We supply machine builders, who set a robot between their own machines to load, unload and stack parts. One robot often has to serve several machines in a row, and a fixed one can't reach them all. They need a six-axis arm that travels along a floor track, delivered as one unit that they anchor, plug in and program.

The halls are dusty, with chips and splashes of water. Nothing that falls on the track may settle on its guides, though its middle may stay open. The unit runs two shifts a day, at 5 to 40 °C, and the track must be greased without anyone reaching in. Tools mount on an ISO 9409-1-50-4-M6 face. The control cabinet is supplied separately and stands at one end of the track. The floor is concrete, drilled for M16 anchors.

The maker has a general machine works with sheet metal, welding, machining, painting and assembly. Foundries, moulders, printers, forges, gear cutters, heat treaters and drive and cable dealers supply the rest.

| Target | Value |
|---|---|
| Yearly volume | 150 |
| Payload | 10 kg, centred up to 150 mm ahead of the tool face and 50 mm off its axis |
| Reach, first axis to wrist centre | 1.5 m |
| Track length | 4 m |
| Travel | at least 2.5 m |
| Track speed | at least 1 m/s |
| Width on the floor | at most 1,000 mm |
| Arm's seat above the floor | at most 400 mm |
| Mass without cabinet | at most 1,000 kg |
| Repeatability at the tool, track included | ±0.2 mm |
| Floor out of level | up to 10 mm |
| End stops, track and first three axes | hold a run-in at full speed with full payload |
| Arm's protection | IP54 |
| Axis positions kept without power | 4 weeks |

## Design

### What the stretched arm asks for

The worst static case is the arm held out level. I split the reach into a shoulder 150 mm ahead of the first axis, an upper arm of 720 mm, and a forearm of 680 mm set 145 mm above the elbow axis. The wrist centre then reaches 1,565 mm. With estimated link masses, the shoulder holds 9.81 × (25 × 0.36 + 20 × 0.72 + 11 × 1.15 + 4 × 1.42 + 10 × 1.69) = 575 N m. The elbow holds about 170 N m, and the wrist's bending axis 9.81 × (10 × 0.28 + 4 × 0.04) = 29 N m.

On the track, carriage, arm and payload come to about 320 kg.

### Moving 320 kg along four metres

A ball screw of 40 mm diameter and lead, 3.5 m between fixed ends, whips at about 800 rpm, which is 0.53 m/s. A toothed belt strained by 0.1% gives 3 mm over 3 m. A rack avoids both limits.

The 1.5 kW motor drives through a 10:1 planetary gearbox and a 36-tooth, module 2 pinion. Its force is 4.8 × 10 / 0.036 × 0.94 = 1,250 N, or about 3.4 m/s² with its own rotor to spin up. At 1.1 m/s the motor turns at 2,920 rpm. The peak of 3,760 N bends the pinion's teeth with 3,760 / (23 × 2 × 0.377) = 217 MPa, so they are hardened 42CrMo4. The racks are C45 with hardened, unground teeth, which leaves 0.1 mm of play.

### A bed that is light, straight and half covered

A cast box of 620 × 150 mm with 20 mm walls would weigh about 840 kg, which breaks the mass limit once the carriage and arm stand on it. I weld the bed from S235 box tube instead: two beams of 100 × 150 × 6 mm and five cross members.

The shoulder drive's peak of 1,960 N m, over rails 510 mm apart, adds 3.8 kN to one rail's 1.6 kN of weight. With feet every 850 mm, a rounded-up 5.5 kN at mid-span bends a beam by 0.04 mm. With three pairs of feet it would be 0.3 mm. The four ball blocks are rated at 38.7 kN each.

The bed is stress relieved and straightened before its rail and rack seats are milled, so the seats carry spare stock.

Bellows that fold to an eighth of their length would leave about 2.3 m of travel with a 955 mm carriage. Folded 2 mm steel covers take no length. They roof the rails, and the carriage passes 3 mm above them on narrow risers. A 24 V pump greases the four blocks and a felt gear on the rack.

### Turning the arm with its cables inside

A motor in the middle of the first axis would push the harness outside, where it snags over 330° of turn. I use a hollow 33:1 cycloidal reducer and set the 1.5 kW motor 112 mm aside, on 28:84 spur gears. Thirteen leads rise through a tube of 46 mm bore. The drive gives 4.8 × 99 × 0.82 = 390 N m, with a peak of 1,168 N m.

### Shoulder and elbow

The shoulder needs 575 N m. A 1.5 kW motor would give 494 N m, and the first axis's reducer is rated at 490 N m. So it gets 2 kW and a 121:1 reducer rated at 784 N m: 6.4 × 121 × 0.85 = 658 N m. Twelve M10 screws hold the upper arm by friction: 12 × 25 kN × 0.15 × 0.065 m = 2,925 N m, against the peak of 1,960.

At the elbow, 400 W would give 113 N m at 105:1. The 1 kW motor gives 285 N m.

The upper arm stands on one side of both joints, which leaves the elbow free to swing past it. The forearm returns to the turret's middle plane. Both reducers bring their own angular contact bearings. The shoulder's peak stresses the upper arm's 8 mm walls at mid-length with about 13 MPa.

### A slim wrist

The forearm's roll drive has a hollow strain wave reducer rated at 63 N m, belt-driven from a 400 W motor behind the elbow, so the wrist's leads pass through its middle. The bending axis needs 29 N m. The size used at the tool gives 22, so I take the next one, at 34 N m, with a 200 W motor inside the forearm and a 1:1 belt. The last axis needs 10 × 9.81 × 0.05 = 5 N m and has 17.

### How the links are made

At 150 sets a year, sand casting suits the hollow links: ductile iron with 6 mm walls for base and turret, A356 aluminium for upper arm, elbow, forearm and wrist. It asks for draft and 3 mm of stock on machined faces. Flat parts are laser cut. The conduit boots, the rear and tail caps and the battery lid are sintered in PA12. The two forearm covers are one ABS moulding.

Reducer outputs sit in pilots. Diamond pins clock them without fighting the pilot, and the screws carry the torque.

### Stopping a runaway

At 1.1 m/s the carriage brings about 220 J with its rotor, and two buffers take 350 J. The drive's rated push adds 60 J. Its peak push would add 184 J and exceed them, so the drive is cut before contact: by a first switch 250 mm ahead if the carriage runs faster than 0.4 m/s, and by a second 20 mm ahead at any speed.

The first axis has a sleeved 30 mm pin of 42CrMo4. An estimated blow of 130 kN, 12 mm from its root, bends it with about 600 MPa, below the roughly 750 MPa yield of tempered bar. Shoulder and elbow have steel sectors with polyurethane blocks.

### Cables and hoses

A cable chain of 80 mm radius lies in a trough in the bed's open middle. The arm's motor leads run uncut from the feed socket to the arm's plug. The first axis twists 0.7 m of harness, 236° a metre. The forearm's roll twists 0.92 m, 196° a metre. The bending axis works a loop of 0.41 m, 280° a metre at most. I specify cable for 360° a metre. Two conduits carry the harness past shoulder and elbow.

### Assembly and service

The bed is levelled on its feet, then takes rails, racks, carriage and covers. The arm is built from the turret outward, hoisted by three eyes onto a dowel and a diamond pin, and held by four M16 bolts. The forearm's screws go in through a 60 mm hand hole. The belt motors sit on slotted slides. The encoder cells lie outside the connector plate under their own lid, so they are changed with the controller on.

### Check against the brief

- **Volume:** met; no process here strains at 150 a year.
- **Payload:** met on static torque at every axis; the shoulder is tightest, 575 of 658 N m. The forearm's roll carries at most the wrist's 29 N m, of 63.
- **Reach:** met, 1,565 mm.
- **Track length:** met, 4,000 mm over the end plates; bolt heads add 18 mm.
- **Travel:** met, 2,760 mm between buffers and 2,720 mm between switch trips.
- **Speed:** met, 1.1 m/s, except in the last 250 mm before the buffers at each end, where the stop circuit allows 0.4 m/s.
- **Width and seat height:** met, 896 and 352 mm.
- **Mass:** estimated at 740 to 830 kg; to be weighed.
- **Repeatability:** to be tested. Rack and gearbox have 0.13 mm of play together, so positions are best approached from one side. The arm's reducers and the first axis's spur gears add play that grows with reach; it must be worked out before the test.
- **Floor:** met; the feet adjust over 30 mm, and each takes two M16 anchors.
- **Tool face:** met, with four M6 threads on a 50 mm circle, a 63 mm rim, a 31.5 mm recess and a 6 mm pin hole.
- **Guides:** met. The covers roof both rails from end to end. Fine chips would fall through their joints, one of which is 2 mm wide on each side, so a strip of sheet, 65 × 30 mm, closes each joint. It is glued under the middle cover, as the carriage passes close above, and reaches at least 13 mm under the next one.
- **Greasing:** met by the pump.
- **Two shifts, 5 to 40 °C:** not shown. The life of reducers, belts and chain leads, and the heat of the wrist's motors under their covers, have to be calculated for the buyer's work cycle.
- **Stops:** met on the track with the drive cut; to be tested on the first axis, after a sum for what the blow does to its bearing and the base's bolts; missed on shoulder and elbow. Those blocks hold an estimated 90 and 47 J, the stretched arm and its rotor at about 50 and 65% of full speed. Above that only the controller's limits protect it, and the blocks are changed after a crash. These two stops must take 90 / 0.5² = 360 J and 47 / 0.65² = 111 J, plus the drive's push and the arm's weight, which are still to be worked out; larger blocks may cost wider hubs or some swing, and the dowels, flange screws and hub ribs that bear the harder blow must be checked with them. The model below still has the small blocks, and isn't released until they are changed.
- **IP54:** to be tested, but first the wrist's 4 mm zero pin hole needs a plug, which isn't in the model yet: it runs through the forearm's far cheek into the room under the cover. Most covers sit on 2 mm gaskets. The conduit boots, the rear and tail caps, the elbow's rear plate, the roll motor's slide and flange and the base's foot are bedded in sealant, the slide afresh each time its belt is reset. The rear plate ends 4 mm above its opening, as 1 mm would leave the sealant no seat. The slide is 70 mm long over a 60 mm hole, which leaves 5 mm at each end; 64 mm would leave 2 mm, and less once the belt is set.
- **Position memory:** met; 672 h × 0.35 mA is 0.24 Ah, and three lithium AA cells hold several.

Two weak spots remain. At the elbow's hard stops the upper conduit bends to an estimated 2.5 diameters; a longer one would swing wider. If that is tighter than its maker allows for moving use, the conduit's run or the elbow's swing must change before release. The forearm's far cheek may hold small voids, so the first casting is cut open there, and the mould's feeding is changed if it does.

design.py (build123d, millimetres) builds the pieces and their assembly, and ends with product, the parts list, where each made piece names the folder of its shop programs. Part 1 of 6:

FILE: design.py
"""Six-axis arm, 10 kg at 1.5 m, on a 4 m semi-enclosed floor track with a rack drive."""

import math
from bisect import bisect
from collections import namedtuple
from functools import cache
from itertools import accumulate

from build123d import *


# ---------------------------------------------------------------- machined features
X, Y, Z = Vector(1, 0, 0), Vector(0, 1, 0), Vector(0, 0, 1)
UP = (Align.CENTER, Align.CENTER, Align.MIN)
DOWN = (Align.CENTER, Align.CENTER, Align.MAX)
PITCH = {3: 0.5, 4: 0.7, 5: 0.8, 6: 1, 8: 1.25, 10: 1.5, 12: 1.75, 16: 2}
CLEAR = {3: 3.4, 4: 4.5, 5: 5.5, 6: 6.6, 8: 9, 10: 11, 12: 13.5, 16: 18}
HEAD = {3: 5.5, 4: 7, 5: 8.5, 6: 10, 8: 13, 10: 16, 12: 18, 16: 24}
SINK = {3: 6.5, 4: 8, 5: 10, 6: 11, 8: 15, 10: 18}
PILOT_PLAY = 0.04  # comes off the spigot
PRESS = 0.015  # in a ball bearing's seats: k6 and N7; on a diamond pin's shank: p6
STOCK = 3  # on the machined faces of castings
GASKET, GASKET_GAP = 2, 1.7  # flat gaskets, and the gap that their covers squeeze them to
MARK_W, MARK_DEPTH = 8, 3  # the zero slots

# Holes go down from their plane. pitch: tapped; blind: the tap drill stops under the thread; sink: counterbore (d, depth); run: slots, so much longer along the plane's x.
Holes = namedtuple("Holes", "plane points d depth pitch blind sink reamed run", defaults=(0, False, None, False, 0))
# A round cut about the plane's normal, from top down to floor; lead: the chamfer at its mouth.
Bore = namedtuple("Bore", "plane d top floor lead", defaults=(0,))
# A zero slot, cut down from its plane between two radii. At the zero of an axis, a key of 8 mm enters the slots of both its links.
Mark = namedtuple("Mark", "plane angle inner outer")


def facing(origin, way, along=None):
    return Plane(origin, x_dir=along or (Y if abs(way.X) > 0.5 else X), z_dir=way)


def ring(circle, count, start=0):
    return [(circle / 2 * math.cos(a), circle / 2 * math.sin(a)) for a in (math.radians(start + 360 * k / count) for k in range(count))]


def grid(xs, ys):
    return [(x, y) for x in xs for y in ys]


def both(size):
    return -size, size


def spaced(count, pitch, middle=0):
    return [middle + (k - (count - 1) / 2) * pitch for k in range(count)]


def tapped(plane, points, d, depth, blind=True, pitch=None, sink=None):
    return Holes(plane, points, d, depth, pitch or PITCH[d], blind, sink)


def passing(plane, points, d, depth, sunk=0):
    """Clearance holes for screws of size d, with their heads sunk so deep."""
    return Holes(plane, points, CLEAR[d], depth, sink=(SINK[d], sunk) if sunk else None)


def polar(radius, angle):
    return ring(2 * radius, 1, angle)[0]


def mark_ends(mark):
    return [mark.plane.from_local_coords(polar(r, mark.angle)) for r in (mark.inner, mark.outer)]


def cutters(feature):
    if isinstance(feature, Mark):
        start, end = mark_ends(feature)
        with BuildSketch(Plane((start + end) / 2, x_dir=end - start, z_dir=feature.plane.z_dir).offset(-MARK_DEPTH)) as slot:
            SlotCenterToCenter(feature.outer - feature.inner, MARK_W)
        yield Solid.extrude(slot.sketch.face(), feature.plane.z_dir * (MARK_DEPTH + STOCK))
        return
    if isinstance(feature, Bore):
        plane, r, lead = feature.plane, feature.d / 2, feature.lead
        yield Solid.make_cylinder(r, feature.top - feature.floor, plane.offset(feature.floor))
        if lead:
            yield Solid.make_cone(r - 1, r + lead, lead + 1, plane.offset(feature.top - lead - 1))
        return
    for point in feature.points:
        down = Plane(feature.plane.from_local_coords(point), x_dir=feature.plane.x_dir, z_dir=-feature.plane.z_dir)
        if feature.run:
            with BuildSketch(down) as slot:
                SlotCenterToCenter(feature.run, feature.d)
            yield Solid.extrude(slot.sketch.face(), down.z_dir * feature.depth)
        else:
            yield Solid.make_cylinder(feature.d / 2, feature.depth, down)
        if feature.blind:
            yield Solid.make_cylinder((feature.d - feature.pitch) / 2, feature.depth + 2.5 * feature.pitch, down)
        if feature.sink:
            yield Solid.make_cylinder(feature.sink[0] / 2, feature.sink[1], down)


def machine(*features):
    """Cuts holes, bores and slots into the part that is being built."""
    for feature in features:
        add(list(cutters(feature)), mode=Mode.SUBTRACT)


def outline(corners, plane=Plane.XY):
    """A face through corners (x, y) or (x, y, radius)."""
    with BuildSketch(plane) as sketch:
        with BuildLine():
            Polyline(*[c[:2] for c in corners], close=True)
        make_face()
        for x, y, radius in (c for c in corners if len(c) > 2):
            fillet(sketch.vertices().sort_by_distance((x, y, 0))[0], radius)
    return sketch.sketch


def turned(profile, plane=Plane.XY):
    """A solid of revolution about the plane's normal, through corners (radius, height) or (radius, height, fillet)."""
    half = outline(profile, Plane(plane.origin, x_dir=plane.x_dir, z_dir=-plane.y_dir))
    return Solid.revolve(half.face(), 360, Axis(plane.origin, plane.z_dir))


def sector(inner, outer, start, end, inset=0):
    """A part of a ring between two angles; its end faces stand back by inset."""
    with BuildSketch() as sketch:
        with BuildLine():
            back = [math.degrees(math.asin(inset / r)) for r in (inner, outer)]
            arcs = [CenterArc((0, 0), r, start + a, end - start - 2 * a) for r, a in zip((inner, outer), back)]
            for t in (0, 1):
                Line(arcs[0] @ t, arcs[1] @ t)
        make_face()
    return sketch.sketch


def threads(*sets):
    """Tapped holes as the product lists them."""
    return [{"male": False, "d": h.d, "pitch": h.pitch, "from": h.plane.from_local_coords(p), "to": h.plane.offset(-h.depth).from_local_coords(p)} for h in sets for p in h.points]


def stud(d, pitch, length):
    return [{"male": True, "d": d, "pitch": pitch, "from": [0, 0, 0], "to": [0, 0, -length]}]


# ---------------------------------------------------------------- axes and pose
SEAT_Z, ARM_Y = 352, 2055  # the arm's seat on the carriage
SHOULDER = (150, 490)  # J2, forward of J1 and above the seat
UPPER_ARM, ELBOW_RISE, FOREARM, HAND = 720, 145, 680, 125
J1_POSE, J2_POSE, J3_POSE, J5_POSE = 82, -35, -31, -79  # from the zero slots: J1 along the track, upper arm upright, forearm square to it, hand in line
J2_RANGE, J3_RANGE, J4_RANGE, J5_RANGE, J6_RANGE = (-70, 95), (-85, 75), (-180, 180), (-115, 115), (-360, 360)
OVERRUN = 1  # the hard stops of J2 and J3 lie so far beyond these limits of the controller

# ---------------------------------------------------------------- bought drives
# Servo motors with brake and absolute encoder: flange face on z = 0, shaft up.
Motor = namedtuple("Motor", "watts torque flange plate pilot spigot circle screw shaft reach length socket grams")
MOTOR_2000 = Motor(2000, 6.4, 130, 12, 110, 6, 145, 8, 22, 55, 178, 20, 7600)
MOTOR_1500 = Motor(1500, 4.8, 110, 12, 95, 5, 130, 8, 19, 38, 190, 20, 6400)
MOTOR_1000 = Motor(1000, 3.2, 80, 8, 70, 3, 90, 6, 19, 35, 165, 20, 3600)
MOTOR_400 = Motor(400, 1.27, 60, 6.5, 50, 3, 70, 5, 14, 30, 125, 12, 1700)
MOTOR_200 = Motor(200, 0.64, 60, 6.5, 50, 3, 70, 5, 14, 30, 105, 12, 1300)
MOTOR_100 = Motor(100, 0.32, 40, 6, 30, 2.5, 46, 4, 8, 25, 96, 12, 650)
SOCKET_HEIGHT, SOCKET_DEPTH, PLUG_BODY = 12, 8, {12: 14.5, 20: 26}
J6_SOCKET_HEIGHT, J6_SOCKET_X, J6_PLUG_L = 4, both(9.5), 30  # the J6 motor's low sockets lie on either side of the J5 axis; their plugs' long sleeves are turned through the trunnion
COLLAR_D, COLLAR_REACH = 25, 6  # the shoulder on the shaft of the 1500 W motor
KEYS = {8: (3, 1.2), 14: (5, 2), 19: (6, 2.5), 22: (6, 2.5), 32: (10, 3)}  # DIN 6885: width, and height over the shaft

# Reducers with their own output bearing: the flange seats on z = 0, the body lies below it, the output looks up.
# end: the input's end face under the seat; hub: its diameter; bore: its free bore, or the motor's shaft.
Reducer = namedtuple("Reducer", "name ratio flange plate circle count screw body depth face output out_circle out_count out_screw end hub bore in_circle in_screw grams")
J1_REDUCER = Reducer("cycloidal reducer, hollow, size 50, 33 to 1, 490 N m", 33, 222, 16, 204, 8, 8, 182, 18, 48, 160, 132, 8, 10, 22, 86, 56, 72, 5, (6700, 6700, 380))
J2_REDUCER = Reducer("cycloidal reducer, size 80, 121 to 1, 784 N m", 121, 222, 18, 204, 12, 8, 182, 38, 44, 160, 130, 12, 10, 52, 38, 22, 0, 6, (6300, 6200, 600))
J3_REDUCER = Reducer("cycloidal reducer, size 42, 105 to 1, 412 N m", 105, 159, 14, 145, 12, 6, 128, 28, 36, 110, 88, 12, 8, 92, 32, 19, 0, 6, (2900, 2900, 560))
J4_REDUCER = Reducer("strain wave reducer, hollow unit 25, 80 to 1, 63 N m", 80, 115, 9, 102, 12, 4, 90, 27.5, 21, 76, 57, 12, 4, 33.5, 42, 29, 35.5, 3, (1430, 420, 130))
J5_REDUCER = Reducer("strain wave reducer, unit 20, 80 to 1, 34 N m", 80, 95, 8, 84, 12, 3, 74, 25.5, 19, 62, 46, 8, 4, 31.5, 34, 21, 27.5, 3, (940, 280, 120))
J6_REDUCER = Reducer("strain wave reducer, unit 17, 80 to 1, 22 N m", 80, 84, 7, 74, 8, 3, 64, 28.5, 20, 54, 40, 8, 3, 35.5, 32, 19, 25.5, 3, (680, 200, 120))
SPIGOT = 2.5  # an output sits so deep in its link
# The pin that clocks an output to its link: diameter, length, and place on the x axis.
OUTPUT_PINS = {J1_REDUCER: (8, 20, 66), J2_REDUCER: (8, 20, 45), J3_REDUCER: (6, 16, 36), J4_REDUCER: (3, 8, 28.5), J5_REDUCER: (3, 8, 23), J6_REDUCER: (3, 8, -20)}
# A pin beside a pilot, or beside a round dowel, is a diamond pin. Its head bears on two lands, which stand across the line of centres, and gives along that line
DIAMOND_LANDS, DIAMOND_FLANK, DIAMOND_SUNK = {3: 0.8, 5: 1, 6: 1, 8: 1.6, 12: 2.5}, 30, 1  # the lands' width by diameter; the flanks' angle; the head starts so far below the pin's middle
GREASE_WAY, J1_GREASE_R = 9, 39  # the grease passes the output of J1 through three holes
HUB_GREASE_WAY, HUB_GREASE_R = 5, 23.5
GEAR_SPIGOT = 1.5  # hubs and wheels sit so deep on a reducer's input
CORD, CORD_SEAT = 3, 9  # the cycloidal reducers' O-rings, and their place under the flange
THIN_CORD, SQUEEZED = 1.5, 0.77  # the O-rings under motors and cable tube; what a face seal's recess leaves of its cord
J1_FACE_SEAL, HUB_SEAL = 90, 54  # bores of the O-rings under the reducers' outputs
GEARBOX_RATIO, GEARBOX_SIDE, GEARBOX_LENGTH, GEARBOX_PILOT, GEARBOX_CIRCLE = 10, 115, 125, 110, 130
GEARBOX_SHAFT, GEARBOX_COLLAR, GEARBOX_REACH = 32, 32, 82
MODULE, BACKLASH = 2, 0.1  # the teeth stay as they are cut and hardened, unground
PINION_TEETH, FELT_TEETH, J1_PINION_TEETH, J1_GEAR_TEETH = 36, 18, 28, 84
Belt = namedtuple("Belt", "teeth driven driver")  # HTD 5M
J4_BELT, J5_BELT = Belt(71, 48, 32), Belt(92, 28, 28)
BELT_PITCH, BELT_WIDTH, BELT_LAND, BELT_BACK, BELT_TOOTH, PULLEY_WIDTH = 5, 9, 0.57, 1.17, 1.5, 12.5
GLAND, GLAND_PITCH, CONDUIT, CONDUIT_BORE = 36, 1.5, 34, 29  # M36 fittings for the corrugated conduit
INLET, INLET_PITCH = 25, 1.5  # the track motor's round panel socket
# Heavy-duty connectors: the lengths of flange, housing, cut-out and screw pattern, the hood's height and its gland.
Multi = namedtuple("Multi", "flange body cut screws hood gland")
POWER_SIZE, SIGNAL_SIZE = Multi(140, 120, 112, 130, 76, 42), Multi(93, 73, 65, 83, 52, 28)  # sizes 24 B and 10 B
MULTI_W, MULTI_CUT, MULTI_ROW, MULTI_PLATE, MULTI_H, MULTI_INSERT = 43, 35, 32, 4, 29, 10
EARTH = 5  # the earth screws
PORT, PORT_PITCH, PORT_DEPTH = 10, 1, 12  # grease plugs: DIN 908 with a head on J1, and flush DIN 906 on J2 and J3

# ---------------------------------------------------------------- leads, by their diameters
# The arm's harness, from the core of the bundle outward: the first four go on to the wrist, the first eight to the elbow, the first nine to the upper arm.
HARNESS = {"J5 power": 7, "J6 power": 7, "J5 encoder": 6, "J6 encoder": 6, "J3 power": 9.5, "J4 power": 8, "J3 encoder": 6, "J4 encoder": 6, "arm earth": 3.6,
           "J2 power": 12, "J1 power": 10.5, "J1 encoder": 6, "J2 encoder": 6}
LEADS = {**HARNESS, "track power": 10.5, "arm encoders": 11, "track encoder": 6, "control": 8, "earth": 5, "encoder tail": 6, "backup": 4, "pump": 4, "cells": 3}
CHAIN_ROWS = (("track power", "arm encoders", "J1 power", "J2 power", "J3 power"), ("J4 power", "J5 power", "J6 power", "earth", "control", "track encoder"))  # outer and inner row
BOX_LEADS = ("control", "track encoder", "encoder tail", "backup", "pump")
BARREL_LEADS = ("J1 encoder", "J1 power", "J2 encoder", "J2 power")
SPREAD = 1.2  # a rubber entry grips each lead in a hole of its own, so much farther apart than in the bundle
ENTRY_GRIP = 0.7  # and its hole squeezes it by so much all round, a small one by less

# ---------------------------------------------------------------- bed
BED_LENGTH, BED_WIDTH, END_TOP, END_PLATE = 4000, 620, 340, 15
SHEET = 2  # covers and trough: thickness and inside radius
BEAM_W, BEAM_H, BEAM_WALL, BEAM_R, BEAM_LOW = 100, 150, 6, 10, 88
BEAM_X, BEAM_Z, BEAM_TOP = BED_WIDTH / 2 - SHEET - BEAM_W / 2, BEAM_LOW + BEAM_H / 2, BEAM_LOW + BEAM_H
CAP, BEAM_LENGTH = 20, 3830
BEAM_START = END_PLATE + CAP
STATIONS = spaced(5, 850, BED_LENGTH / 2)
CROSS_W, CROSS_H, CROSS_WALL, CROSS_R, CROSS_TOP = 100, 80, 6, 10, 225
CROSS_LENGTH = 2 * BEAM_X - BEAM_W
NOTCH, NOTCH_LOW, FAR_NOTCH_LOW, FAR_PLATE_LOW, CORNER = (-78, 44), 187, 225, 190, 15
END_BOLTS_Z = (120, 195)
BLOCK_W, BLOCK_H, BLOCK_Z = 80, 40, 212  # the blocks that carry the far end plate
BLOCK_LENGTH = BED_LENGTH - END_PLATE - BEAM_START - BEAM_LENGTH - CAP
SPLICE, SPLICE_T, SPLICE_Y, SPLICE_Z = 100, 8, 80, 140
SPLICE_POINTS = grid(spaced(3, 35), (-34, 8))
COVER_LOW, COVER_TOP, COVER_IN, COVER_LIP, COVER_SCREW_Z = 192, 328, 236, 316, 203
COVER_SLOT = 6  # the covers hang on slots, and are set to a gauge on the rails
Cover = namedtuple("Cover", "middle length screws")
LONG_COVER, MIDDLE_COVER = Cover(818, 1604, spaced(4, 404)), Cover(2226, 1212, spaced(3, 404))  # one cover, butted from two lengths for the press brake
SHORT_COVER = Cover(3409, 1150, spaced(3, 370))
BED_COVERS = (LONG_COVER, MIDDLE_COVER, SHORT_COVER)
JOINT_STRIP = (65, 30)  # across and along the bed: it closes the joint at an end of the middle cover from below

# feet: x from the line of the studs
STUD_X, STUD_Y, STUD_LENGTH, JACK_LENGTH, NUT = 358, 72, 110, 80, 14.8
BRACKET_X, BRACKET_W, BRACKET_T = (-108, 30), 224, 20
GUSSET_T, GUSSET_Y, GUSSET_L, GUSSET_H = 10, 100, 76, 68
FLOOR_X, FLOOR_W, FLOOR_T, ANCHOR = (-32, 90), 250, 12, (66, 104)  # the studs go through the plate, and a nut locks each

# Size 30 profile rails. Each is clamped against the shoulder of its seat while it is screwed down; both shoulders are milled in one clamping, parallel within 0.03.
RAIL_X, RAIL_Z, RAIL_LENGTH, RAIL_W, RAIL_H, RAIL_WAIST, RAIL_SINK = 255, 252, 3680, 28, 26, 20.5, 12
RAIL_PITCH = 80
RAIL_POINTS = grid([0], spaced(RAIL_LENGTH // RAIL_PITCH, RAIL_PITCH))
RUNNER_W, RUNNER_L, RUNNER_STEEL, RUNNER_H, RUNNER_GAP = 60, 97.4, 70, 45, 6
RUNNER_POINTS = grid(both(20), both(20))
SEAT_X, SEAT_BAR, SEAT_SHOULDER = (-27, 33), 20, 4
SEAT_LENGTH = RAIL_LENGTH / 2  # rail and rack seats come in two lengths each, to fit the table
# End stops: the buffers stand beyond the rails' ends, in the middle of the covers, where they have room to swell to 63 mm.
# Two of them take 350 J; at full speed the carriage and its motor bring 220 J, and a drive that still pushes 60 J more.
STOP_X, STOP_W, STOP_H, STOP_L, STOP_Z = 258, 70, 45, 70, 290
STOP_SCREWS, STOP_SCREW_Z = both(16), 284
BUFFER_D, BUFFER_L, BUFFER_STROKE, BUFFER_THREAD, BUFFER_STUD, BUFFER_X = 45, 70, 49, 10, 15, 270

TOOTH = math.pi * MODULE
RACK_SIDE, RACK_TEETH, RACK_COUNT, RACK_BACK, RACK_Z, RACK_START = 24, 150, 4, -201, 246, 37
RACK_LENGTH, RACK_LINE = RACK_TEETH * TOOTH, RACK_BACK + RACK_SIDE - MODULE
RACK_MIDDLE = RACK_START + RACK_COUNT * RACK_LENGTH / 2
RACK_SCREW_X, RACK_SINK = 9, 7
RACK_RELIEF = 0.2  # a rack is so much shorter than its pitches, so that each joint is set with a gauge rack
RACK_BAR_W, RACK_BAR_H, RACK_LEDGE = 30, 30, 9
GUARD_X = (-21, 18)
GUARD_POINTS = grid([RACK_SCREW_X], spaced(3, 3 * RACK_LENGTH / 8))

CHAIN_X, CHAIN_W, CHAIN_H, CHAIN_R, CHAIN_PITCH, CHAIN_SIDE, CHAIN_BAR = 90, 110, 65, 80, 62, 10, 8
CHAIN_START, CHAIN_BEND, CHAIN_END, CHAIN_END_L, CHAIN_SCREWS = 170, 3268, 600, 24, both(30)  # the end is measured on the carriage
CHAIN_PIVOT, CHAIN_SEAM, CHAIN_LAP = 20, 1.5, 22  # on the links' sides: the pivot's eye, and the seam where one laps the next
CHAIN_Z, CHAIN_GRIP = CROSS_TOP + SHEET, round(STATIONS[0])
TROUGH_W, TROUGH_FAR, TROUGH_NEAR, TROUGH_LENGTH = 118, 88, 96, 1980
TROUGH_START = BED_LENGTH / 2 - TROUGH_LENGTH
TROUGH_WINDOW, TROUGH_WINDOW_Y = (70, 104, 8), 80  # the cables come up through the floor here
# The feed box is welded to the inside of the near beam, and looks across the bed; the cabinet's cables are plugged into its plate
FEED_Y, FEED_Z, FEED_W, FEED_H, FEED_DEPTH, FEED_T = 140, 160, 200, 120, 134, 8
FEED_POINTS, FEED_SOCKETS, FEED_INLET, FEED_EARTH_AT = grid(both(86), both(46)), ((0, -29), (-25, 24)), (52, 24), (78, 0)
FEED_ENTRY, FEED_ENTRY_DEPTH = 50, 92
FLAG_L, FLAG_W, FLAG_H, FLAG_T, FLAG_TOP, FLAG_SCREWS = 440, 50, 65, 3, 255, grid(both(100), [-48])
FLAG_NOTCH = (116, 82, 6)  # it lets the far flag stand over a cross member

# ---------------------------------------------------------------- carriage: x across, y along the bed from J1
CARRIAGE_W, CARRIAGE_Y, CARRIAGE_T = 580, (-320, 635), 21
CARRIAGE_LOW, EDGE_HOLES_X = SEAT_Z - CARRIAGE_T, both(252)
RISERS_Y, RISER_L, RISER_X, RISER_FOOT, RISER_SINK = (-135, 575), 100, (-63, -29, 30), 12, 5
RISER_H = CARRIAGE_LOW - RAIL_Z - RUNNER_H
RISER_POINTS = grid([(RISER_X[0] + RISER_X[1]) / 2], both(30))
# A striker reaches out ahead of its ball block, which so stays on the rail through the buffer's stroke. It passes 10 mm from the cover's side and edge, and 7 mm under its lip
STRIKER_T, STRIKER_X, STRIKER_Z, STRIKER_POINTS = 60, (-50, 17, 43), (-29, -17, 31), grid([-40], (8, 24))
STOPPED = END_PLATE + STOP_L + BUFFER_L + STRIKER_T + RISER_L / 2  # from the bed's end to a ball block whose striker meets the buffers
TRAVEL = (STOPPED - ARM_Y - RISERS_Y[0], BED_LENGTH - STOPPED - ARM_Y - RISERS_Y[1])  # with the buffers' stroke on top, the chain's loop stays 27 mm off the far end plate
PINION_AT = (RACK_LINE + MODULE * PINION_TEETH / 2, RACK_START + 389 * TOOTH - ARM_Y)
FELT_AT = (RACK_LINE + MODULE * FELT_TEETH / 2, PINION_AT[1] - 24 * TOOTH)
PINION_Z, PINION_FACE, PINION_HUB = RACK_Z + 1, 24, 54
PINION_LENGTH = CARRIAGE_LOW - GEARBOX_COLLAR - PINION_Z
DRIVE_W, DRIVE_L, DRIVE_T, DRIVE_POINTS, DRIVE_WINDOW, DRIVE_SHIFT = 124, 184, 15, grid(both(40), both(77)), (128, 122), 4
PUSH_W, PUSH_L, PUSH_X, PUSH_POINTS, PUSH_SCREW = 25, 64, 84, grid([0], both(20)), 50  # the screw that sets the mesh, and its block on top of the carriage
BOX_AT, BOX_W, BOX_L, BOX_H, BOX_WALL, BOX_R = (197, 550), 160, 90, 119, 4, 8
BOX_POINTS, LID_T, LID_OVER = grid(both(66), both(31)), 6, 6
HATCH_X, HATCH, HATCH_T, HATCH_HOLE, HATCH_POINTS = -20, 92, 3, 60, grid(both(37), both(37))
HOOD_X, HOOD_W, HOOD_L, HOOD_H, HOOD_POINTS = -26, 78, 44, 50, grid(both(45), [0])
BOX_WAY, BOX_WAY_Y, BOX_WAY_Z = 32, -5, 42
BOX_GLAND, BOX_GLAND_AT = 12, (48, 28)
BOX_GUSSET = 28
STAND_W, STAND_H, STAND_Y = 20, CHAIN_Z + 2 * CHAIN_R - SEAT_Z, CHAIN_END + CHAIN_END_L / 2  # the block under the chain's end
STAND_POINTS = grid(CHAIN_SCREWS, [0])
PUMP_AT, PUMP_POINTS = (-130, 585), grid(both(48), [0])
DIVIDER_AT, DIVIDER_POINTS = (-30, 540), grid(both(28), [0])
TERMINAL_AT, TERMINAL_POINTS, TERMINAL_SIZE = (240, 550), grid([0], both(24)), (26, 36, 80)
SLOW_ZONE, TRIP = 250, 20  # so far before the buffers the first switch comes over its flag, and then the second
SENSOR_POINTS, SENSOR, SENSOR_GAP = grid([174], (570 - SLOW_ZONE + TRIP, 570)), 18, 3
EARTH_POINTS = grid([75], (510, 490))  # the earth lead of the chain, and the one that goes on to the arm, each under a screw of its own
TUBE_WAY = (-10, 480)  # the grease tubes go down here
NEAR_CLIPS, FAR_CLIPS = grid([210], (400, 100)), [(0, 340), (-190, 100)]  # the screws of the clips that hold the two long tubes up under the plate, clear of rails and rack
# The clips are nylon P-clips for an M4 screw
P_CLIP_NYLON_D = 4  # diameter of the cable or bundle that it holds
P_CLIP_NYLON_W = 10  # width of the band
P_CLIP_NYLON_T = 1.2  # thickness of the band
P_CLIP_NYLON_BEND = 1  # inner radius of the upper leg's bend
P_CLIP_NYLON_HOLE = 4.4  # screw hole
P_CLIP_NYLON_HX = 10.0  # from the cable's axis to the screw
P_CLIP_NYLON_END = 15.0  # from the cable's axis to the legs' end
FLAGS_Y = (ARM_Y + SENSOR_POINTS[0][1] + TRAVEL[0] + SLOW_ZONE - FLAG_L / 2, ARM_Y + SENSOR_POINTS[1][1] + TRAVEL[1] - SLOW_ZONE + FLAG_L / 2)

# ---------------------------------------------------------------- base: z up from the seat, connector box toward +y
BASE_FLAT, BASE_CORNER, BASE_H = 181, 60, 280
WALL, ELBOW_WALL = 6, 8  # of the iron castings, and of the elbow
LUG, LUG_T = [(120, -112), (288, -48, 18), (288, 48, 18), (120, 112)], 26
BOLT_POINTS, EYE_POINTS, DOWEL_POINTS = grid(both(175), both(175)), grid(both(147), both(147)), grid([-175], both(125))
# Three of the four eye threads have their eye. The arm is slung folded, with J1 turned toward the middle eye, so that its weight hangs between them.
NOSE_W, NOSE_Y, NOSE_H, NOSE_WALL = 250, 245, 205, 12
PANEL_W, PANEL_H, PANEL_T, PANEL_Z, PANEL_WINDOW = 220, 170, 5, 105, (180, 130)
PANEL_POINTS, PANEL_SOCKETS = grid(spaced(3, 100), both(75)), ((-62, 0), (-8, 14))
BOARD_AT, BOARD_W, BOARD_H, BOARD_T, BOARD_POINTS, STANDOFF = (52, 37), 70, 46, 1.6, grid(both(30), both(18)), 12
BOARD_PLUGS = ((24, 0), (0, 16))  # for the cells and the encoders
# The cells lie on the outside of the connector plate, under a lid of their own: they are changed with the controller on, and nothing else is opened
CELLS_AT, CELLS_SIZE, CELLS_POINTS, CELLS_WAY, CELLS_WAY_AT = (69, -14), (50, 58, 19), grid([0], both(34)), 8, (-15, -38)
CELLS_LID, CELLS_LID_H, CELLS_ROOM, CELLS_LID_POINTS = (72, 104, 6), 26, (64, 96, 22), grid(both(30), both(46))
# The harness is clamped in a bracket on the connector plate, and rises from there in a slack loop: the 0.7 m up to the turret's outlets take the twist of J1
HOLDER_AT, HOLDER_LEGS, HOLDER_W, HOLDER_T, HOLDER_POINTS, CLAMP_D, CLAMP_X = (-8, -35), (28, 110, 76), 62, 3, grid([9], both(18)), 50, -12
TURRET_LOW = BASE_H + 2
DECK = TURRET_LOW - J1_REDUCER.face
DECK_LOW, DECK_BOSS, DECK_WEB = DECK - 18, 172, 21
J1_TUBE, J1_TUBE_BORE, J1_TUBE_FLANGE, J1_TUBE_PLATE, J1_TUBE_LENGTH, J1_TUBE_POINTS = 52, 46, 82, 6, 130, ring(68, 4, 45)
DRAIN_Z = DECK - 10
# The stop of J1: a sleeved pin of tempered steel, 40 mm deep in a solid lobe of the turret, meets a lug on a pedestal in the base.
J1_STOP_R, J1_STOP_ANGLE, J1_STOP_D, J1_STOP_DEPTH, J1_STOP_OUT, J1_SLEEVE, J1_SLEEVE_L = 144, 28, 30, 40, 23, 44, 20
J1_SLEEVE_BORE, J1_STOP_HEAD, J1_STOP_HEAD_T = J1_STOP_D - 0.4, 33, 2.5  # the pin points down, and its head keeps the sleeve on
J1_LUG_W, J1_LUG_R, J1_PEDESTAL_W, J1_PEDESTAL_TOP, LUG_DRAFT = 26, (120, 174), 64, TURRET_LOW - J1_STOP_OUT - 3, 1.5
J1_LOBE = ((30, 228), (-56, 104))  # it also holds the pinion and the motor's screws
J1_MARK_ANGLE = 112.5

# The links lie with x forward or along them, y up, and z along the pitch axes toward the upper arm's side.
# Rows are (along, across from, across to, z from, z to, fullness).
# ---------------------------------------------------------------- turret
DRUM_R, DRUM_TOP, DRUM_ROOF, DRUM_HUB, DRUM_CROWN = 188, 345, 7, 114, 13
PYLON = [(292, -150, 160, -110, 50, 3), (320, -160, 190, -102, 50, 3.5), (350, -156, 214, -90, 48, 4), (400, -116, 246, -88, 48, 4.5),
         (455, -64, 266, -86, 47, 5), (520, -10, 264, -84, 46, 5), (575, 58, 236, -80, 44, 5)]  # along y, across x, and -z
BARREL_R, BARREL_BACK, JOINT_Z, BARREL_MOUTH, BARREL_RING = 132, -52, 92, 182, 28
J2_MOTOR_Z, J2_WALL = 30, 18
# The grease of J2 and of J3 goes in from outside, behind the reducer; it passes through the reducer, and the old grease leaves by the upper arm's hub
J2_FILL_ANGLE, J2_FILL_Z, J2_FILL_BOSS = 120, 53, (22, 28)
DUCT_AT, DUCT_R, DUCT_Z = (-114, 359), (46, 32), 160
BOSS_X, BOSS_D, BOSS_TOP = 116, 56, 656
BARREL_PAD, BARREL_RIB, BARREL_RIB_ANGLES, BARREL_RIB_Z = ((-20, 72), (70, 134)), (8, 4), (-15, 39), (-40, 44)  # the flat on top of the barrel, from J2, and the ribs along its front
J1_OFFSET, J1_MOTOR_Y = MODULE * (J1_PINION_TEETH + J1_GEAR_TEETH) / 2, DRUM_TOP - 2
J1_GEAR_FACE, GEAR_ROOF, PINION_ROOM, PINION_FLOOR, SEAL_D, SEAL_W = 16, 326, 35, 297, 68, 8
BACK_R, BACK_T, BACK_POINTS, BACK_LEADS_X, BACK_NOTCH = 114, 3, ring(216, 4, 45), -78, (16, 50)  # the cover round the J2 motor
# The stops of J2 and J3: a steel sector stands on the reducer's flange, on two hardened dowels that take the blow. A polyurethane block on each of its ends meets a rib in the hub.
# angle: of its middle; pad: the block's width, height and thickness; pad_screw, pin: diameter and length of its screw and of the dowels; screw: the length of the two case screws that go through it.
Stop = namedtuple("Stop", "unit angle inner outer height pad pad_screw pad_sink pin screw")
J2_SECTOR = Stop(J2_REDUCER, 270, 93, 120, 33, (26, 23, 25), (5, 16), 18, (8, 30), 55)
J3_SECTOR = Stop(J3_REDUCER, 120, 65, 81, 34, (15, 26, 20), (4, 12), 14, (6, 24), 45)
SECTOR_HALF, SECTOR_PINS, SECTOR_WEB, SECTOR_GAP = 36, both(5), 19, 1.5  # the blocks' middles and the dowels, from its middle; the steel under the screws' heads; the room over it
SECTOR_PIN_PLAY = 0.05  # the dowels are tight in the flange; the sector's holes are reamed so much over size, and slip onto both

# ---------------------------------------------------------------- upper arm
ARM_IN, ARM_PARTING, ARM_WALL = JOINT_Z + 2, 145, 8
ARM = [(40, -112, 112, 99, 194, 5), (130, -95, 110, 101, 201, 5), (205, -68, 101, 108, 220, 5), (330, -63, 92, 116, 223, 5),
       (480, -62, 88, 118, 223, 5), (600, -62, 85, 112, 219, 5), (660, -69, 79, 103, 195, 5), (715, -76, 76, 99, 174, 5)]
ARM_ROOM = (100, 645)  # the hollow reaches round both hubs, so that no heavy metal stands where the arm meets them
ARM_FLAT, ARM_WAY, ARM_WAY_X = 129, (70, 42, 32), 150  # the gate is milled off to a flat; the ways of the leads
HUB_R, HUB_OUT, HUB_WEB = (BARREL_R, 92), (200, 180), (18, 16)
HUB_OUTLETS, OUTLET_R = ((60, 146, 9), (240, 135.5, 6)), 20  # the old grease's way from inside the output's O-ring: angle, height and bore
OUTLET_LEAD = 1.5  # its thread starts so far outside the hub, where the arm's blend begins
MARK_PAD = (20, 5)  # the pad of the zero slot on the front of the elbow hub runs on to the parting
DROP_R, DROP_TIP, DROP_TIP_R, DROP_LEDGE, DROP_Z = 113, 118, 40, 11, 188  # the teardrop recess in the shoulder hub
DROP_POINTS = ring(2 * DROP_R - DROP_LEDGE, 6)[1:] + [(DROP_TIP + x, y) for x, y in (polar(DROP_TIP_R - DROP_LEDGE / 2, a) for a in both(50))]
RAMP_X, RAMP_ANGLE, RAMP_L, RAMP_FOOT, RAMP_POINTS, RAMP_WINDOW = 90, 30, 75, (90, 68, 10), grid((-30, 22), both(27)), (70, 30)  # the boot that takes the lower conduit
CAP_R, CAP_LEDGE, CAP_Z, LID = 77, 12, 174, 4
CAP_POINTS = ring(2 * CAP_R - CAP_LEDGE, 4, 10)
BOOT_TURN, BOOT_POINTS = -35, grid(both(40), [36])
BOOT_WAY, BOOT_WAY_D = (-7, 35), 40  # the leads' way through the cap; the boot's foot laps it all round
SPOUT_R, SPOUT_L, CLIP_W = CONDUIT / 2 + 3, 27, 9
BOOT = [(-76, 14, 74, -30, 30, 2.4), (0, 8, 80, -38, 38, 2.4), (76, 14, 74, -30, 30, 2.4)]
STRIP_AT, STRIP_L, STRIP_W, STRIP_T, STRIP_Z, STRIP_WINDOW = (402, 13), 390, 84, 3, 218, (300, 44)
STRIP_POINTS = grid(spaced(4, 120), both(32))

# ---------------------------------------------------------------- elbow: origin on J3, J4 at ELBOW_RISE
ELBOW_X = (-90, 120)
ELBOW = [(-93, 22, 196, -76, 62, 4), (-40, 18, 204, -80, 72, 3.5), (20, 20, 222, -83, 80, 3), (70, 46, 226, -82, 82, 2.5), (123, 67, 223, -78, 78, 2)]
ELBOW_BACK, ELBOW_BACK_R, J3_POCKET, J3_MOTOR_Z, J3_WALL = -60, 75, 122, -10, 16
ELBOW_RIB, ELBOW_RIB_Z = ((-89, 24), (158, 176), 8), (40, 80)  # the rib along the near side, which stands out as an ear at the rear
J3_FILL_ANGLE, J3_FILL_Z = 180, 14
DOME_AT, DOME_R, DOME_BOSS_Y, DOME_BOSS_X = (4, 200), 62, 221, -66
ELBOW_WAY, DOME_DEPTH, INSERT_T = (-42, 104), 18, 8  # the J3 and J4 motor leads leave here; the insert behind the conduit's fitting holds all eight leads
SIGHT_AT, SIGHT = (-79.5, 100), 14  # the J4 belt is guided onto its pulley, and its tension is read, through this hole
REAR_T, REAR_Z, REAR_Y, REAR_R = 12, (-72, 58), (-119, 50), 38  # the rear plate, from J4
REAR_POINTS, REAR_WAY = [(46, 24), (-52, 24), (38, -106), (-38, -106)], (-53, -14)
REAR_PINS, LEAD_TUBE, LEAD_TUBE_L = [(50, -30), (-56, -72)], 22, 36  # the tube takes the wrist's leads past the belt
REAR_CAP_Y, REAR_CAP_H, REAR_CAP_POINTS, SHELL = (-36, 47), 60, [(44, -8), (-28, 32)], 3
J4_PULLEY_X, J4_TUBE, J4_TUBE_WALL, J4_TUBE_LENGTH = -76, 26, 1.5, 262
J4_TUBE_BORE, J4_TUBE_PROUD, END_BUSH_D, END_BUSH_LIP = J4_TUBE - 2 * J4_TUBE_WALL, 6, 33, 4  # a rounded bush covers each end of the tube
QUILL_KEY, QUILL_KEY_L, QUILL_KEY_DEPTH, PULLEY_KEY_DEPTH = 4, 10, 2.5, 1.8  # DIN 6885, in the low size that the hollow shaft takes
QUILL, QUILL_BORE, QUILL_WAIST, QUILL_WEB, J4_BEARING = 52, 43, 56, 5, (50, 65, 7)  # the drive tube and its bearing 6810
BEARING_PLAY, WAVE_WASHER, WAVE_ROOM = 0.02, (58, 64.6, 0.4), 1.2  # the outer ring floats, and a wave washer presses on it
SLEEVE_D, SLEEVE_WALL, SLEEVE_FLANGE, SLEEVE_POINTS = 64, 2, 88, ring(80, 3)  # the guard round the drive tube
J4_BEARING_X = ELBOW_X[0] - 6.5
SLIDE_L, SLIDE_W, SLIDE_T, SLIDE_POINTS, SLIDE_PLAY = 70, 94, 6, grid(both(16), both(39)), 10  # the belt motors' plate

# ---------------------------------------------------------------- forearm: origin on J4, over J3
FORE_START = ELBOW_X[1] + 1.5
FORE = [(118, -77, 77, -77, 77, 2), (170, -70, 70, -70, 70, 2), (250, -62, 62, -62, 62, 2), (350, -61, 61, -61, 61, 2.1), (410, -66, 66, -78, 78, 2.5),
        (470, -74, 74, -104, 104, 3), (560, -78, 78, -120, 120, 3.3), (640, -72, 72, -123, 123, 3.4), (744, -64, 64, -122, 122, 3.4)]
FORE_TIP, FORE_WALL, FORE_WEB, FORE_BORE = (64, 0.76), 6, 14, 40
BUSH_FLANGE, BUSH_PLATE, BUSH_PLAY, BUSH_L = 46, 2, 0.2, 22  # the bush that carries the front end of the cable tube
CHEEK_IN, CHEEK_OUT, CHEEK_WALL, FORK_ROOT, BULKHEAD, KEY_WAY = 47, 78, 12, 582, 10, 70
COVER_POINTS = [(462, 0), *grid([564], both(52)), *grid([632], both(46))]
COVER_RIM, COVER_BAND = [(744, 0), (726, 38), (692, 56), (653, 63), (575, 70), (516, 67), (477, 61), (441, 47), (412, 0)], 8  # half the outline of the cover's gasket
HAND_X, HAND_HOLE, HAND_BOSS, HAND_Z = 200, 60, 74, 72  # the J4 output's screws are set and tightened through this hole in the far side
HAND_PAD = 18  # the wall is so thick between that hole and the J4 web, through which its boss is fed in the mould
# The four leads of the wrist are clamped where they come out through the far cheek: the twist of J4 ends there, and their plugs carry nothing
J5_WINDOW, GRIP_X, GRIP_SIZE, GRIP_T, GRIP_POINTS = 14, 478, (12, 62, 10), 4, grid([0], both(40))
GRIP_LANES = {"J5 encoder": 12, "J5 power": 0, "J6 encoder": -12, "J6 power": -24}
# Under the far cover the two leads of J6 lie in a loop of one turn, and are gripped again in the trunnion: 0.41 m or more take the swing of J5, at 280 degrees a metre at most
WRIST_LOOP_X, WRIST_LOOP_R, WRIST_LOOP_Z = 590, {"J6 encoder": 28, "J6 power": 36}, (-107, -94)
ZERO_PIN, ZERO_PIN_X = 4, 50  # at the zero of J5 a pin goes through the far cheek into the wrist
# The J5 reducer's own bearing fixes the wrist. The outer ring of the bearing 16010 floats, clear of its shoulder, and a wave washer under a circlip presses on it
J5_FACE, J5_BEARING, J5_BEARING_Z, J5_FLOAT, J5_WAVE_WASHER, J5_WAVE_ROOM = 43, (50, 80, 10), -68, 0.6, (71, 79.5, 0.6), 1.6
CIRCLIP_T, CIRCLIP_GROOVE, CIRCLIP_GROOVE_W, CIRCLIP_B, CIRCLIP_LUG, CIRCLIP_GAP, CIRCLIP_HOLE = 2.5, 83.5, 2.65, 7, 8.5, 10, 3  # DIN 472

# ---------------------------------------------------------------- wrist: origin on J5, x along J6
WRIST_TAIL, WRIST_HALF, WRIST_BOSS, WRIST_R, WRIST_ROOM = -58, 45, 41, (37, 39, 44), 29
J6_SEAT, J6_MOTOR_X, J6_WALL = 90, 31, 8
TRUNNION_PILOT, TRUNNION_FLANGE, TRUNNION_BORE, TRUNNION_POINTS = 56, 76, 40, ring(66, 4, 45)
PULLER_W, PULLER_ROOM = 8, 3  # two slots in the journal let a puller's claws reach behind the bearing's inner ring
TAIL_H, TAIL_POINTS = 11, ring(66, 4, 45)
J6_HUB_D, J6_HUB_L = 37, 12
FLANGE_D, FLANGE_CIRCLE, FLANGE_RECESS = 63, 50, 31.5  # ISO 9409-1-50-4-M6


# ---------------------------------------------------------------- lofted skins
def section(x, y0, y1, z0, z1, n, mid, slope):
    """The outline across X at x: y0 to y1 wide at height mid, z0 to z1 high. n: 2 an ellipse, 6 nearly square. Both halves lean in from mid by the draft."""
    y, half, edges = (y0 + y1) / 2, (y1 - y0) / 2, []
    for high in (z1 - mid, z0 - mid):
        lean = min(slope * abs(high), 0.6 * half)
        turns = [k * math.pi / 400 for k in range(401)]
        rise = [abs(math.sin(t)) ** (2 / n) if 0 < k < 400 else 0 for k, t in enumerate(turns)]
        fine = [Vector(x, y + (half - lean * r) * math.copysign(abs(math.cos(t)) ** (2 / n), math.cos(t)), mid + high * r) for t, r in zip(turns, rise)]
        run = [0, *accumulate((b - a).length for a, b in zip(fine, fine[1:]))]
        spots = [(bisect(run, s := run[-1] * k / 12) - 1, s) for k in range(1, 12)]
        points = [fine[0], *(fine[i] + (fine[i + 1] - fine[i]) * ((s - run[i]) / (run[i + 1] - run[i])) for i, s in spots), fine[-1]]
        ways = [Vector(0, -lean, way * high).normalized() * (run[-1] / 12) for way in (1, -1)]
        edges.append(Edge.make_spline(points, ways, parameters=list(range(13)), scale=False))
    return Wire(edges)


def rounded(row, depth, keep):
    """Rows that close an end over depth, round as seen along Z. keep: the share of its height that is left at the tip."""
    x, y0, y1, z0, z1, n, mid = row
    y, out = (y0 + y1) / 2, []
    for f in (0.12, 0.2, 0.3, 0.4, 0.5, 0.6, 0.7, 0.8, 0.87, 0.93, 0.97, 0.99, 1):
        fz = keep + (1 - keep) * f
        out.append((x + depth * (1 - math.sqrt(1 - f * f)), y + (y0 - y) * f, y + (y1 - y) * f, mid + (z0 - mid) * fz, mid + (z1 - mid) * fz, n, mid))
    return out

def even(rows):
    """Rows at even steps, on curves that pass through the given ones and never overshoot them."""
    steps = [math.hypot(b[0] - a[0], max(abs(v - u) for u, v in zip(a[1:5], b[1:5]))) for a, b in zip(rows, rows[1:])]
    rates = [[(v - u) / h for u, v in zip(a, b)] for a, b, h in zip(rows, rows[1:], steps)]
    slopes = [rates[0], *([2 * p * q / (p + q) if p * q > 0 else 0 for p, q in zip(a, b)] for a, b in zip(rates, rates[1:])), rates[-1]]
    out, count = [], min(max(round(sum(steps) / 15), 14), 40)
    for i in range(count):
        s, k = i * sum(steps) / (count - 1), 0
        while k < len(steps) - 1 and s > steps[k]:
            s, k = s - steps[k], k + 1
        t, h = s / steps[k], steps[k]
        out.append([(1 + 2 * t) * (1 - t) ** 2 * a + t * (1 - t) ** 2 * h * p + t * t * (3 - 2 * t) * b + t * t * (t - 1) * h * q for a, b, p, q in zip(rows[k], rows[k + 1], slopes[k], slopes[k + 1])])
    return out


def body(rows, wall=0, start=None, end=None, mid=0, draft=1.5, at=Plane.XY):
    """A smooth solid along X through rows (x, y0, y1, z0, z1, n), widest at z = mid. start, end: (depth, keep) rounds that end. With wall: the room inside it."""
    rows = [(*row, mid) for row in rows]
    near = lambda k: (rows[max(k - 1, 0)], rows[min(k + 1, len(rows) - 1)])
    slope = lambda k, i: (near(k)[1][i] - near(k)[0][i]) / (near(k)[1][0] - near(k)[0][0])
    rows = [(r[0], *(r[i] + wall * math.hypot(1, slope(k, i)) * (1 if i % 2 else -1) for i in range(1, 5)), *r[5:]) for k, r in enumerate(rows)]
    if start:
        rows = rounded((rows[0][0] + wall, *rows[0][1:]), start[0] - wall, start[1]) + rows[1:]
    if end:
        rows = rows[:-1] + rounded((rows[-1][0] - wall, *rows[-1][1:]), wall - end[0], end[1])[::-1]
    rows = even(rows)
    steep = [min(math.hypot(1, max(abs(slope(k, 1)), abs(slope(k, 2)))), 4) for k in range(len(rows))]
    return Solid.make_loft([at * section(*row, math.tan(math.radians(draft)) * s) for row, s in zip(rows, steep)])


# ---------------------------------------------------------------- teeth and belts
def gear_outline(teeth, plane=Plane.XY):
    """Involute spur teeth of 20 degrees, one of them on +x."""
    pitch = MODULE * teeth / 2
    base, root, tip = pitch * math.cos(math.radians(20)), pitch - 1.25 * MODULE, pitch + MODULE
    involute = lambda r: math.tan(math.acos(min(base / r, 1))) - math.acos(min(base / r, 1))
    half = lambda r: (TOOTH - BACKLASH) / 4 / pitch + involute(pitch) - involute(r)
    at = lambda r, a: Vector(r * math.cos(a), r * math.sin(a))
    foot, step, edges = root + 0.3 * MODULE, 2 * math.pi / teeth, []
    heel = half(foot) + 0.12 * MODULE / root
    for a in (k * step for k in range(teeth)):
        edges += [Edge.make_line(at(root, a - heel), at(foot, a - half(foot))),
                  Edge.make_three_point_arc(*(at(r, a - half(r)) for r in (foot, pitch, tip))),
                  Edge.make_line(at(tip, a - half(tip)), at(tip, a + half(tip))),
                  Edge.make_three_point_arc(*(at(r, a + half(r)) for r in (tip, pitch, foot))),
                  Edge.make_line(at(foot, a + half(foot)), at(root, a + heel)),
                  Edge.make_line(at(root, a + heel), at(root, a + step - heel))]
    return plane * Face(Wire(edges))


def keyway(shaft):
    """Width, and reach from the axis, of the keyway in a hub."""
    return KEYS[shaft][0], shaft / 2 + KEYS[shaft][1] + 0.3


def cut_keyed_bore(shaft, low, high):
    width, reach = keyway(shaft)
    with BuildSketch(Plane.XY.offset(low)) as bore:
        Circle(shaft / 2)
        Rectangle(reach, width, align=(Align.MIN, Align.CENTER))
    extrude(bore.sketch, high - low, mode=Mode.SUBTRACT)


def add_keyed_shaft(shaft, low, high, key):
    with Locations((0, 0, low)):
        Cylinder((shaft - 0.02) / 2, high - low, align=UP)
    with Locations((0, 0, key[0])):
        Box(shaft / 2 + KEYS[shaft][1], KEYS[shaft][0] - 0.03, key[1] - key[0], align=(Align.MIN, Align.CENTER, Align.MIN))


@cache
def belt_layout(belt):
    """Pitch radii of the driven and the driving pulley, their distance, and the lean of the straight runs."""
    big, small = (n * BELT_PITCH / (2 * math.pi) for n in (belt.driven, belt.driver))
    lean = 0
    for _ in range(20):
        span = (belt.teeth * BELT_PITCH - big * (math.pi + 2 * lean) - small * (math.pi - 2 * lean)) / (2 * math.cos(lean))
        lean = math.asin((big - small) / span)
    return big, small, span, lean


def belt_point(belt, s, out):
    """The point s along the loop, clockwise from the top of the driven pulley, and out from the pitch line."""
    big, small, span, lean = belt_layout(belt)
    run, wrap = span * math.cos(lean), small * (math.pi - 2 * lean)
    if s < run:
        return (big + out) * math.sin(lean) + s * math.cos(lean), (big + out) * math.cos(lean) - s * math.sin(lean)
    if s < run + wrap:
        turn = math.pi / 2 - lean - (s - run) / small
        return span + (small + out) * math.cos(turn), (small + out) * math.sin(turn)
    if s < 2 * run + wrap:
        s -= run + wrap
        return span + (small + out) * math.sin(lean) - s * math.cos(lean), -(small + out) * math.cos(lean) - s * math.sin(lean)
    turn = lean - math.pi / 2 - (s - 2 * run - wrap) / big
    return (big + out) * math.cos(turn), (big + out) * math.sin(turn)


def pulley_places(belt):
    """The driven and the driving pulley, turned so that their grooves take the belt's teeth."""
    _, small, span, lean = belt_layout(belt)
    ahead = -span * math.cos(lean) % BELT_PITCH
    return Rot(0, 0, 90 - math.degrees(lean)), Pos(span, 0) * Rot(0, 0, 90 - math.degrees(lean + ahead / small))


def make_belt(belt):
    big, small, span, _ = belt_layout(belt)
    with BuildPart() as part:
        with BuildSketch():
            add(pear(big + BELT_BACK, small + BELT_BACK, span))
            add(pear(big - BELT_LAND, small - BELT_LAND, span), mode=Mode.SUBTRACT)
            with Locations(*[belt_point(belt, k * BELT_PITCH, -BELT_LAND - 0.3) for k in range(belt.teeth)]):
                Circle(BELT_TOOTH)
        extrude(amount=BELT_WIDTH / 2, both=True)
    return part.part


def pear(big, small, span):
    """Two circles on the x axis and their tangents."""
    lean = math.asin((big - small) / span)
    a, b = (big * math.sin(lean), big * math.cos(lean)), (span + small * math.sin(lean), small * math.cos(lean))
    with BuildSketch() as sketch:
        with BuildLine():
            Line(a, b)
            ThreePointArc(b, (span + small, 0), (b[0], -b[1]))
            Line((b[0], -b[1]), (a[0], -a[1]))
            ThreePointArc((a[0], -a[1]), (-big, 0), a)
        make_face()
    return sketch.sketch


PULLEY_HUB = 10
PULLEY_SET = tapped(facing((0, MOTOR_200.shaft, -(PULLEY_WIDTH + PULLEY_HUB) / 2), Y), [(0, 0)], 4, MOTOR_200.shaft / 2 + 1, False)
RIM_SET = tapped(facing((0, J4_BELT.driven * BELT_PITCH / (2 * math.pi), 0), Y), [(0, 0)], 4, 14, False)
PULLEY_HOLES = passing(Plane.XY.offset(PULLEY_WIDTH / 2), ring(J5_REDUCER.in_circle, 6), J5_REDUCER.in_screw, PULLEY_WIDTH, 4)
PULLEY_RECESS = Bore(facing((0, 0, -PULLEY_WIDTH / 2), -Z), J5_REDUCER.hub, 0, -GEAR_SPIGOT, 0.3)


def make_pulley(teeth, bore, hub=0, screws=None, flanged=True):
    """HTD 5M pulley about its middle plane: keyed with a hub below, screwed on, or keyed under a screw in its rim."""
    tip = teeth * BELT_PITCH / (2 * math.pi) - BELT_LAND
    with BuildPart() as part:
        with BuildSketch():
            Circle(tip - 0.02)
            with PolarLocations(tip - 0.3, teeth):
                Circle(BELT_TOOTH + 0.15, mode=Mode.SUBTRACT)
        extrude(amount=PULLEY_WIDTH / 2 - flanged, both=True)
        if flanged:
            with Locations(*[(0, 0, z) for z in both(PULLEY_WIDTH / 2 - 0.5)]):
                Cylinder(tip + 2.5, 1)
        if hub:
            with Locations((0, 0, -PULLEY_WIDTH / 2)):
                Cylinder(bore, hub, align=DOWN)
            cut_keyed_bore(bore, -PULLEY_WIDTH - hub, PULLEY_WIDTH)
            machine(PULLEY_SET)
        else:
            Hole(bore / 2)
        if screws:
            machine(screws)
        if screws is RIM_SET:
            Box(QUILL_KEY, bore / 2 + PULLEY_KEY_DEPTH, PULLEY_WIDTH, align=(Align.CENTER, Align.MIN, Align.CENTER), mode=Mode.SUBTRACT)
        if screws is PULLEY_HOLES:
            machine(PULLEY_RECESS)
    return part.part


# ---------------------------------------------------------------- servo motors and reducers
def grease_port(axis, angle, outer, inner, d=GREASE_WAY):
    """The thread of a flush plug in a round wall, and the way from it toward the axis."""
    mouth = facing(axis.from_local_coords(polar(outer, angle)), Vector(polar(1, angle)), Z)
    return tapped(mouth, [(0, 0)], PORT, PORT_DEPTH, True, PORT_PITCH), Holes(mouth, [(0, 0)], d, outer - inner)


def motor_points(motor):
    return ring(motor.circle, 4, 45)


def motor_sockets(motor):
    """Power and encoder socket: on the +x side, or on the tail where the motor lies across the forearm."""
    if motor is MOTOR_200:
        return tapped(facing((0, 0, -motor.length - SOCKET_HEIGHT), -Z), grid([0], both(12)), motor.socket, SOCKET_DEPTH, False, 1)
    if motor is MOTOR_100:
        return tapped(facing((motor.flange / 2 + J6_SOCKET_HEIGHT, 0, -J6_MOTOR_X), X), grid([0], J6_SOCKET_X), motor.socket, SOCKET_DEPTH, False, 1)
    first = 1.1 * motor.socket - motor.length
    return tapped(facing((motor.flange / 2 + SOCKET_HEIGHT, 0, 0), X), grid([0], (first, first + 2.2 * motor.socket)), motor.socket, SOCKET_DEPTH, False, 1)


def motor_outline(motor, grip=0):
    """The section of the case, whose corners leave room for the screws and their driver."""
    side = motor.flange - 2 * grip
    with BuildSketch() as sketch:
        Rectangle(side, side)
        with Locations(*motor_points(motor)):
            Circle(HEAD[motor.screw] / 2 + 1 + grip, mode=Mode.SUBTRACT)
        with PolarLocations(motor.circle / 2 - grip, 4, 45):
            Rectangle(side, side, align=(Align.MIN, Align.CENTER), mode=Mode.SUBTRACT)
    return sketch.sketch


@cache
def make_motor(motor):
    side, cap = motor.flange, 0.2 * motor.length
    with BuildPart() as part:
        with BuildSketch() as flange:
            Rectangle(side, side)
            chamfer(flange.vertices(), 0.06 * side)
        extrude(amount=-motor.plate)
        extrude(motor_outline(motor), -motor.length, dir=Z)
        with BuildSketch(Plane.XY.offset(cap - motor.length), Plane.XY.offset(2 * cap - motor.length)):  # seams of encoder cap and brake
            Rectangle(side + 2, side + 2)
            Circle(side / 2 - 1, mode=Mode.SUBTRACT)
        extrude(amount=0.8, mode=Mode.SUBTRACT)
        Cylinder((motor.pilot - PILOT_PLAY) / 2, motor.spigot, align=UP)
        chamfer(part.edges().group_by(Axis.Z)[-1], 0.5)
        sockets = motor_sockets(motor)
        with BuildSketch(sockets.plane):
            with Locations(*sockets.points):
                Circle(motor.socket / 2 + 3)
        extrude(amount=-SOCKET_HEIGHT - 1)
        machine(sockets, SMALL_FLANGE if motor is MOTOR_100 else passing(Plane.XY, motor_points(motor), motor.screw, motor.plate),
                Bore(Plane.XY, motor.shaft + 0.1, motor.spigot, -0.55 * motor.length), Bore(Plane.XY, 0.5 * side + 0.6, -motor.plate - 4.7, -0.5 * motor.length - 0.3))
        if motor is MOTOR_1500:
            machine(Bore(Plane.XY, COLLAR_D + 0.2, motor.spigot, -0.2))
    return part.part


@cache
def make_rotor(motor):
    with BuildPart() as part:
        add_keyed_shaft(motor.shaft, 0.2 - 0.55 * motor.length, motor.reach, (0.35 * motor.reach, motor.reach - 2))
        chamfer(part.edges().group_by(Axis.Z)[-1], 0.5)
        with Locations((0, 0, -0.5 * motor.length)):
            Cylinder(0.25 * motor.flange, 0.5 * motor.length - motor.plate - 5, align=UP)
        if motor is MOTOR_1500:
            Cylinder(COLLAR_D / 2, COLLAR_REACH, align=UP)
        if motor.shaft > 14:
            machine(shaft_thread(motor))
    return part.part


def shaft_thread(motor):
    return tapped(Plane.XY.offset(motor.reach), [(0, 0)], 6, 16, False)


SMALL_FLANGE = tapped(Plane.XY, motor_points(MOTOR_100), MOTOR_100.screw, MOTOR_100.plate, False)


def flange_points(unit):
    return ring(unit.circle, unit.count, 180 / unit.count)


def output_points(unit):
    return ring(unit.out_circle, unit.out_count, 180 / unit.out_count)


def output_threads(unit):
    return tapped(Plane.XY.offset(unit.face), output_points(unit), unit.out_screw, 2 * unit.out_screw + 1, False)


def input_threads(unit):
    return tapped(facing((0, 0, -unit.end), -Z), ring(unit.in_circle, 6), unit.in_screw, 2 * unit.in_screw - 0.5, False)


def pin_hole(plane, unit):
    """The hole of the pin that clocks the output, in the output or in its link."""
    d, length, x = OUTPUT_PINS[unit]
    return Holes(plane, [(x, 0)], d, length / 2 + 1, reamed=True)


SLEEVE_THREADS = tapped(facing((0, 0, -J4_REDUCER.depth), -Z), SLEEVE_POINTS, 3, 7, False)


def zero_mark(plane, angle, unit):
    """The zero slot in a rim round the reducer's flange."""
    return Mark(plane, angle, unit.flange / 2 + 6, unit.flange / 2 + 22)


def sector_pins(stop, middle=90):
    """The dowels' holes through the reducer's flange, under a stop sector."""
    return Holes(Plane.XY.offset(stop.unit.plate), [polar(stop.unit.circle / 2, middle + a) for a in SECTOR_PINS], stop.pin[0], stop.unit.plate, reamed=True)


def grease_ways(unit):
    return Holes(Plane.XY.offset(unit.face), ring(2 * HUB_GREASE_R, 3), HUB_GREASE_WAY, unit.face + unit.depth)


def input_neck(unit):
    return unit.bore + 6 if unit.in_circle else unit.hub


def make_reducer_case(unit):
    with BuildPart() as part:
        with Locations((0, 0, -unit.depth)):
            Cylinder((unit.body - PILOT_PLAY) / 2, unit.depth + unit.face - SPIGOT - 1.5, align=UP)
        chamfer(part.edges().filter_by(GeomType.CIRCLE), 0.8)
        Cylinder(unit.flange / 2, unit.plate, align=UP)
        machine(passing(Plane.XY.offset(unit.plate), flange_points(unit), unit.screw, unit.plate),
                Bore(Plane.XY, unit.output + 0.2, unit.face, 2), Bore(Plane.XY, input_neck(unit) + 0.1, unit.face, -unit.depth))
        if unit is J1_REDUCER:
            machine(Bore(Plane.XY, unit.hub + 0.2, 2 * unit.in_screw + 0.2 - unit.end, -unit.end))
        if unit is J4_REDUCER:
            machine(SLEEVE_THREADS)
        for stop in (J2_SECTOR, J3_SECTOR):
            if unit is stop.unit:
                machine(sector_pins(stop, stop.angle), grease_ways(unit), Bore(Plane.XY, 2 * HUB_GREASE_R + HUB_GREASE_WAY + 1, 2, -2))
        if "cycloidal" in unit.name:
            with BuildSketch(Plane.XY.offset(-CORD_SEAT)):
                Circle(unit.body / 2 + 1)
                Circle(unit.body / 2 - 0.8 * CORD, mode=Mode.SUBTRACT)
            extrude(amount=0.68 * CORD, both=True, mode=Mode.SUBTRACT)
    return part.part


def make_reducer_output(unit):
    with BuildPart() as part:
        with Locations((0, 0, 2.1)):
            Cylinder((unit.output - PILOT_PLAY) / 2, unit.face - 2.1, align=UP)
        chamfer(part.edges().filter_by(GeomType.CIRCLE), 0.5)
        machine(output_threads(unit), pin_hole(Plane.XY.offset(unit.face), unit), Bore(Plane.XY, input_neck(unit) + 0.2, unit.face - (4 if unit is not J4_REDUCER else 0), 0))
        if unit is J1_REDUCER:
            machine(Holes(Plane.XY.offset(unit.face), ring(2 * J1_GREASE_R, 3, 180), GREASE_WAY, unit.face))
        if unit in (J1_REDUCER, J4_REDUCER):
            Hole(unit.bore / 2)
        elif not unit.in_circle:
            Hole(SINK[unit.in_screw] / 2)
            machine(grease_ways(unit))
    return part.part
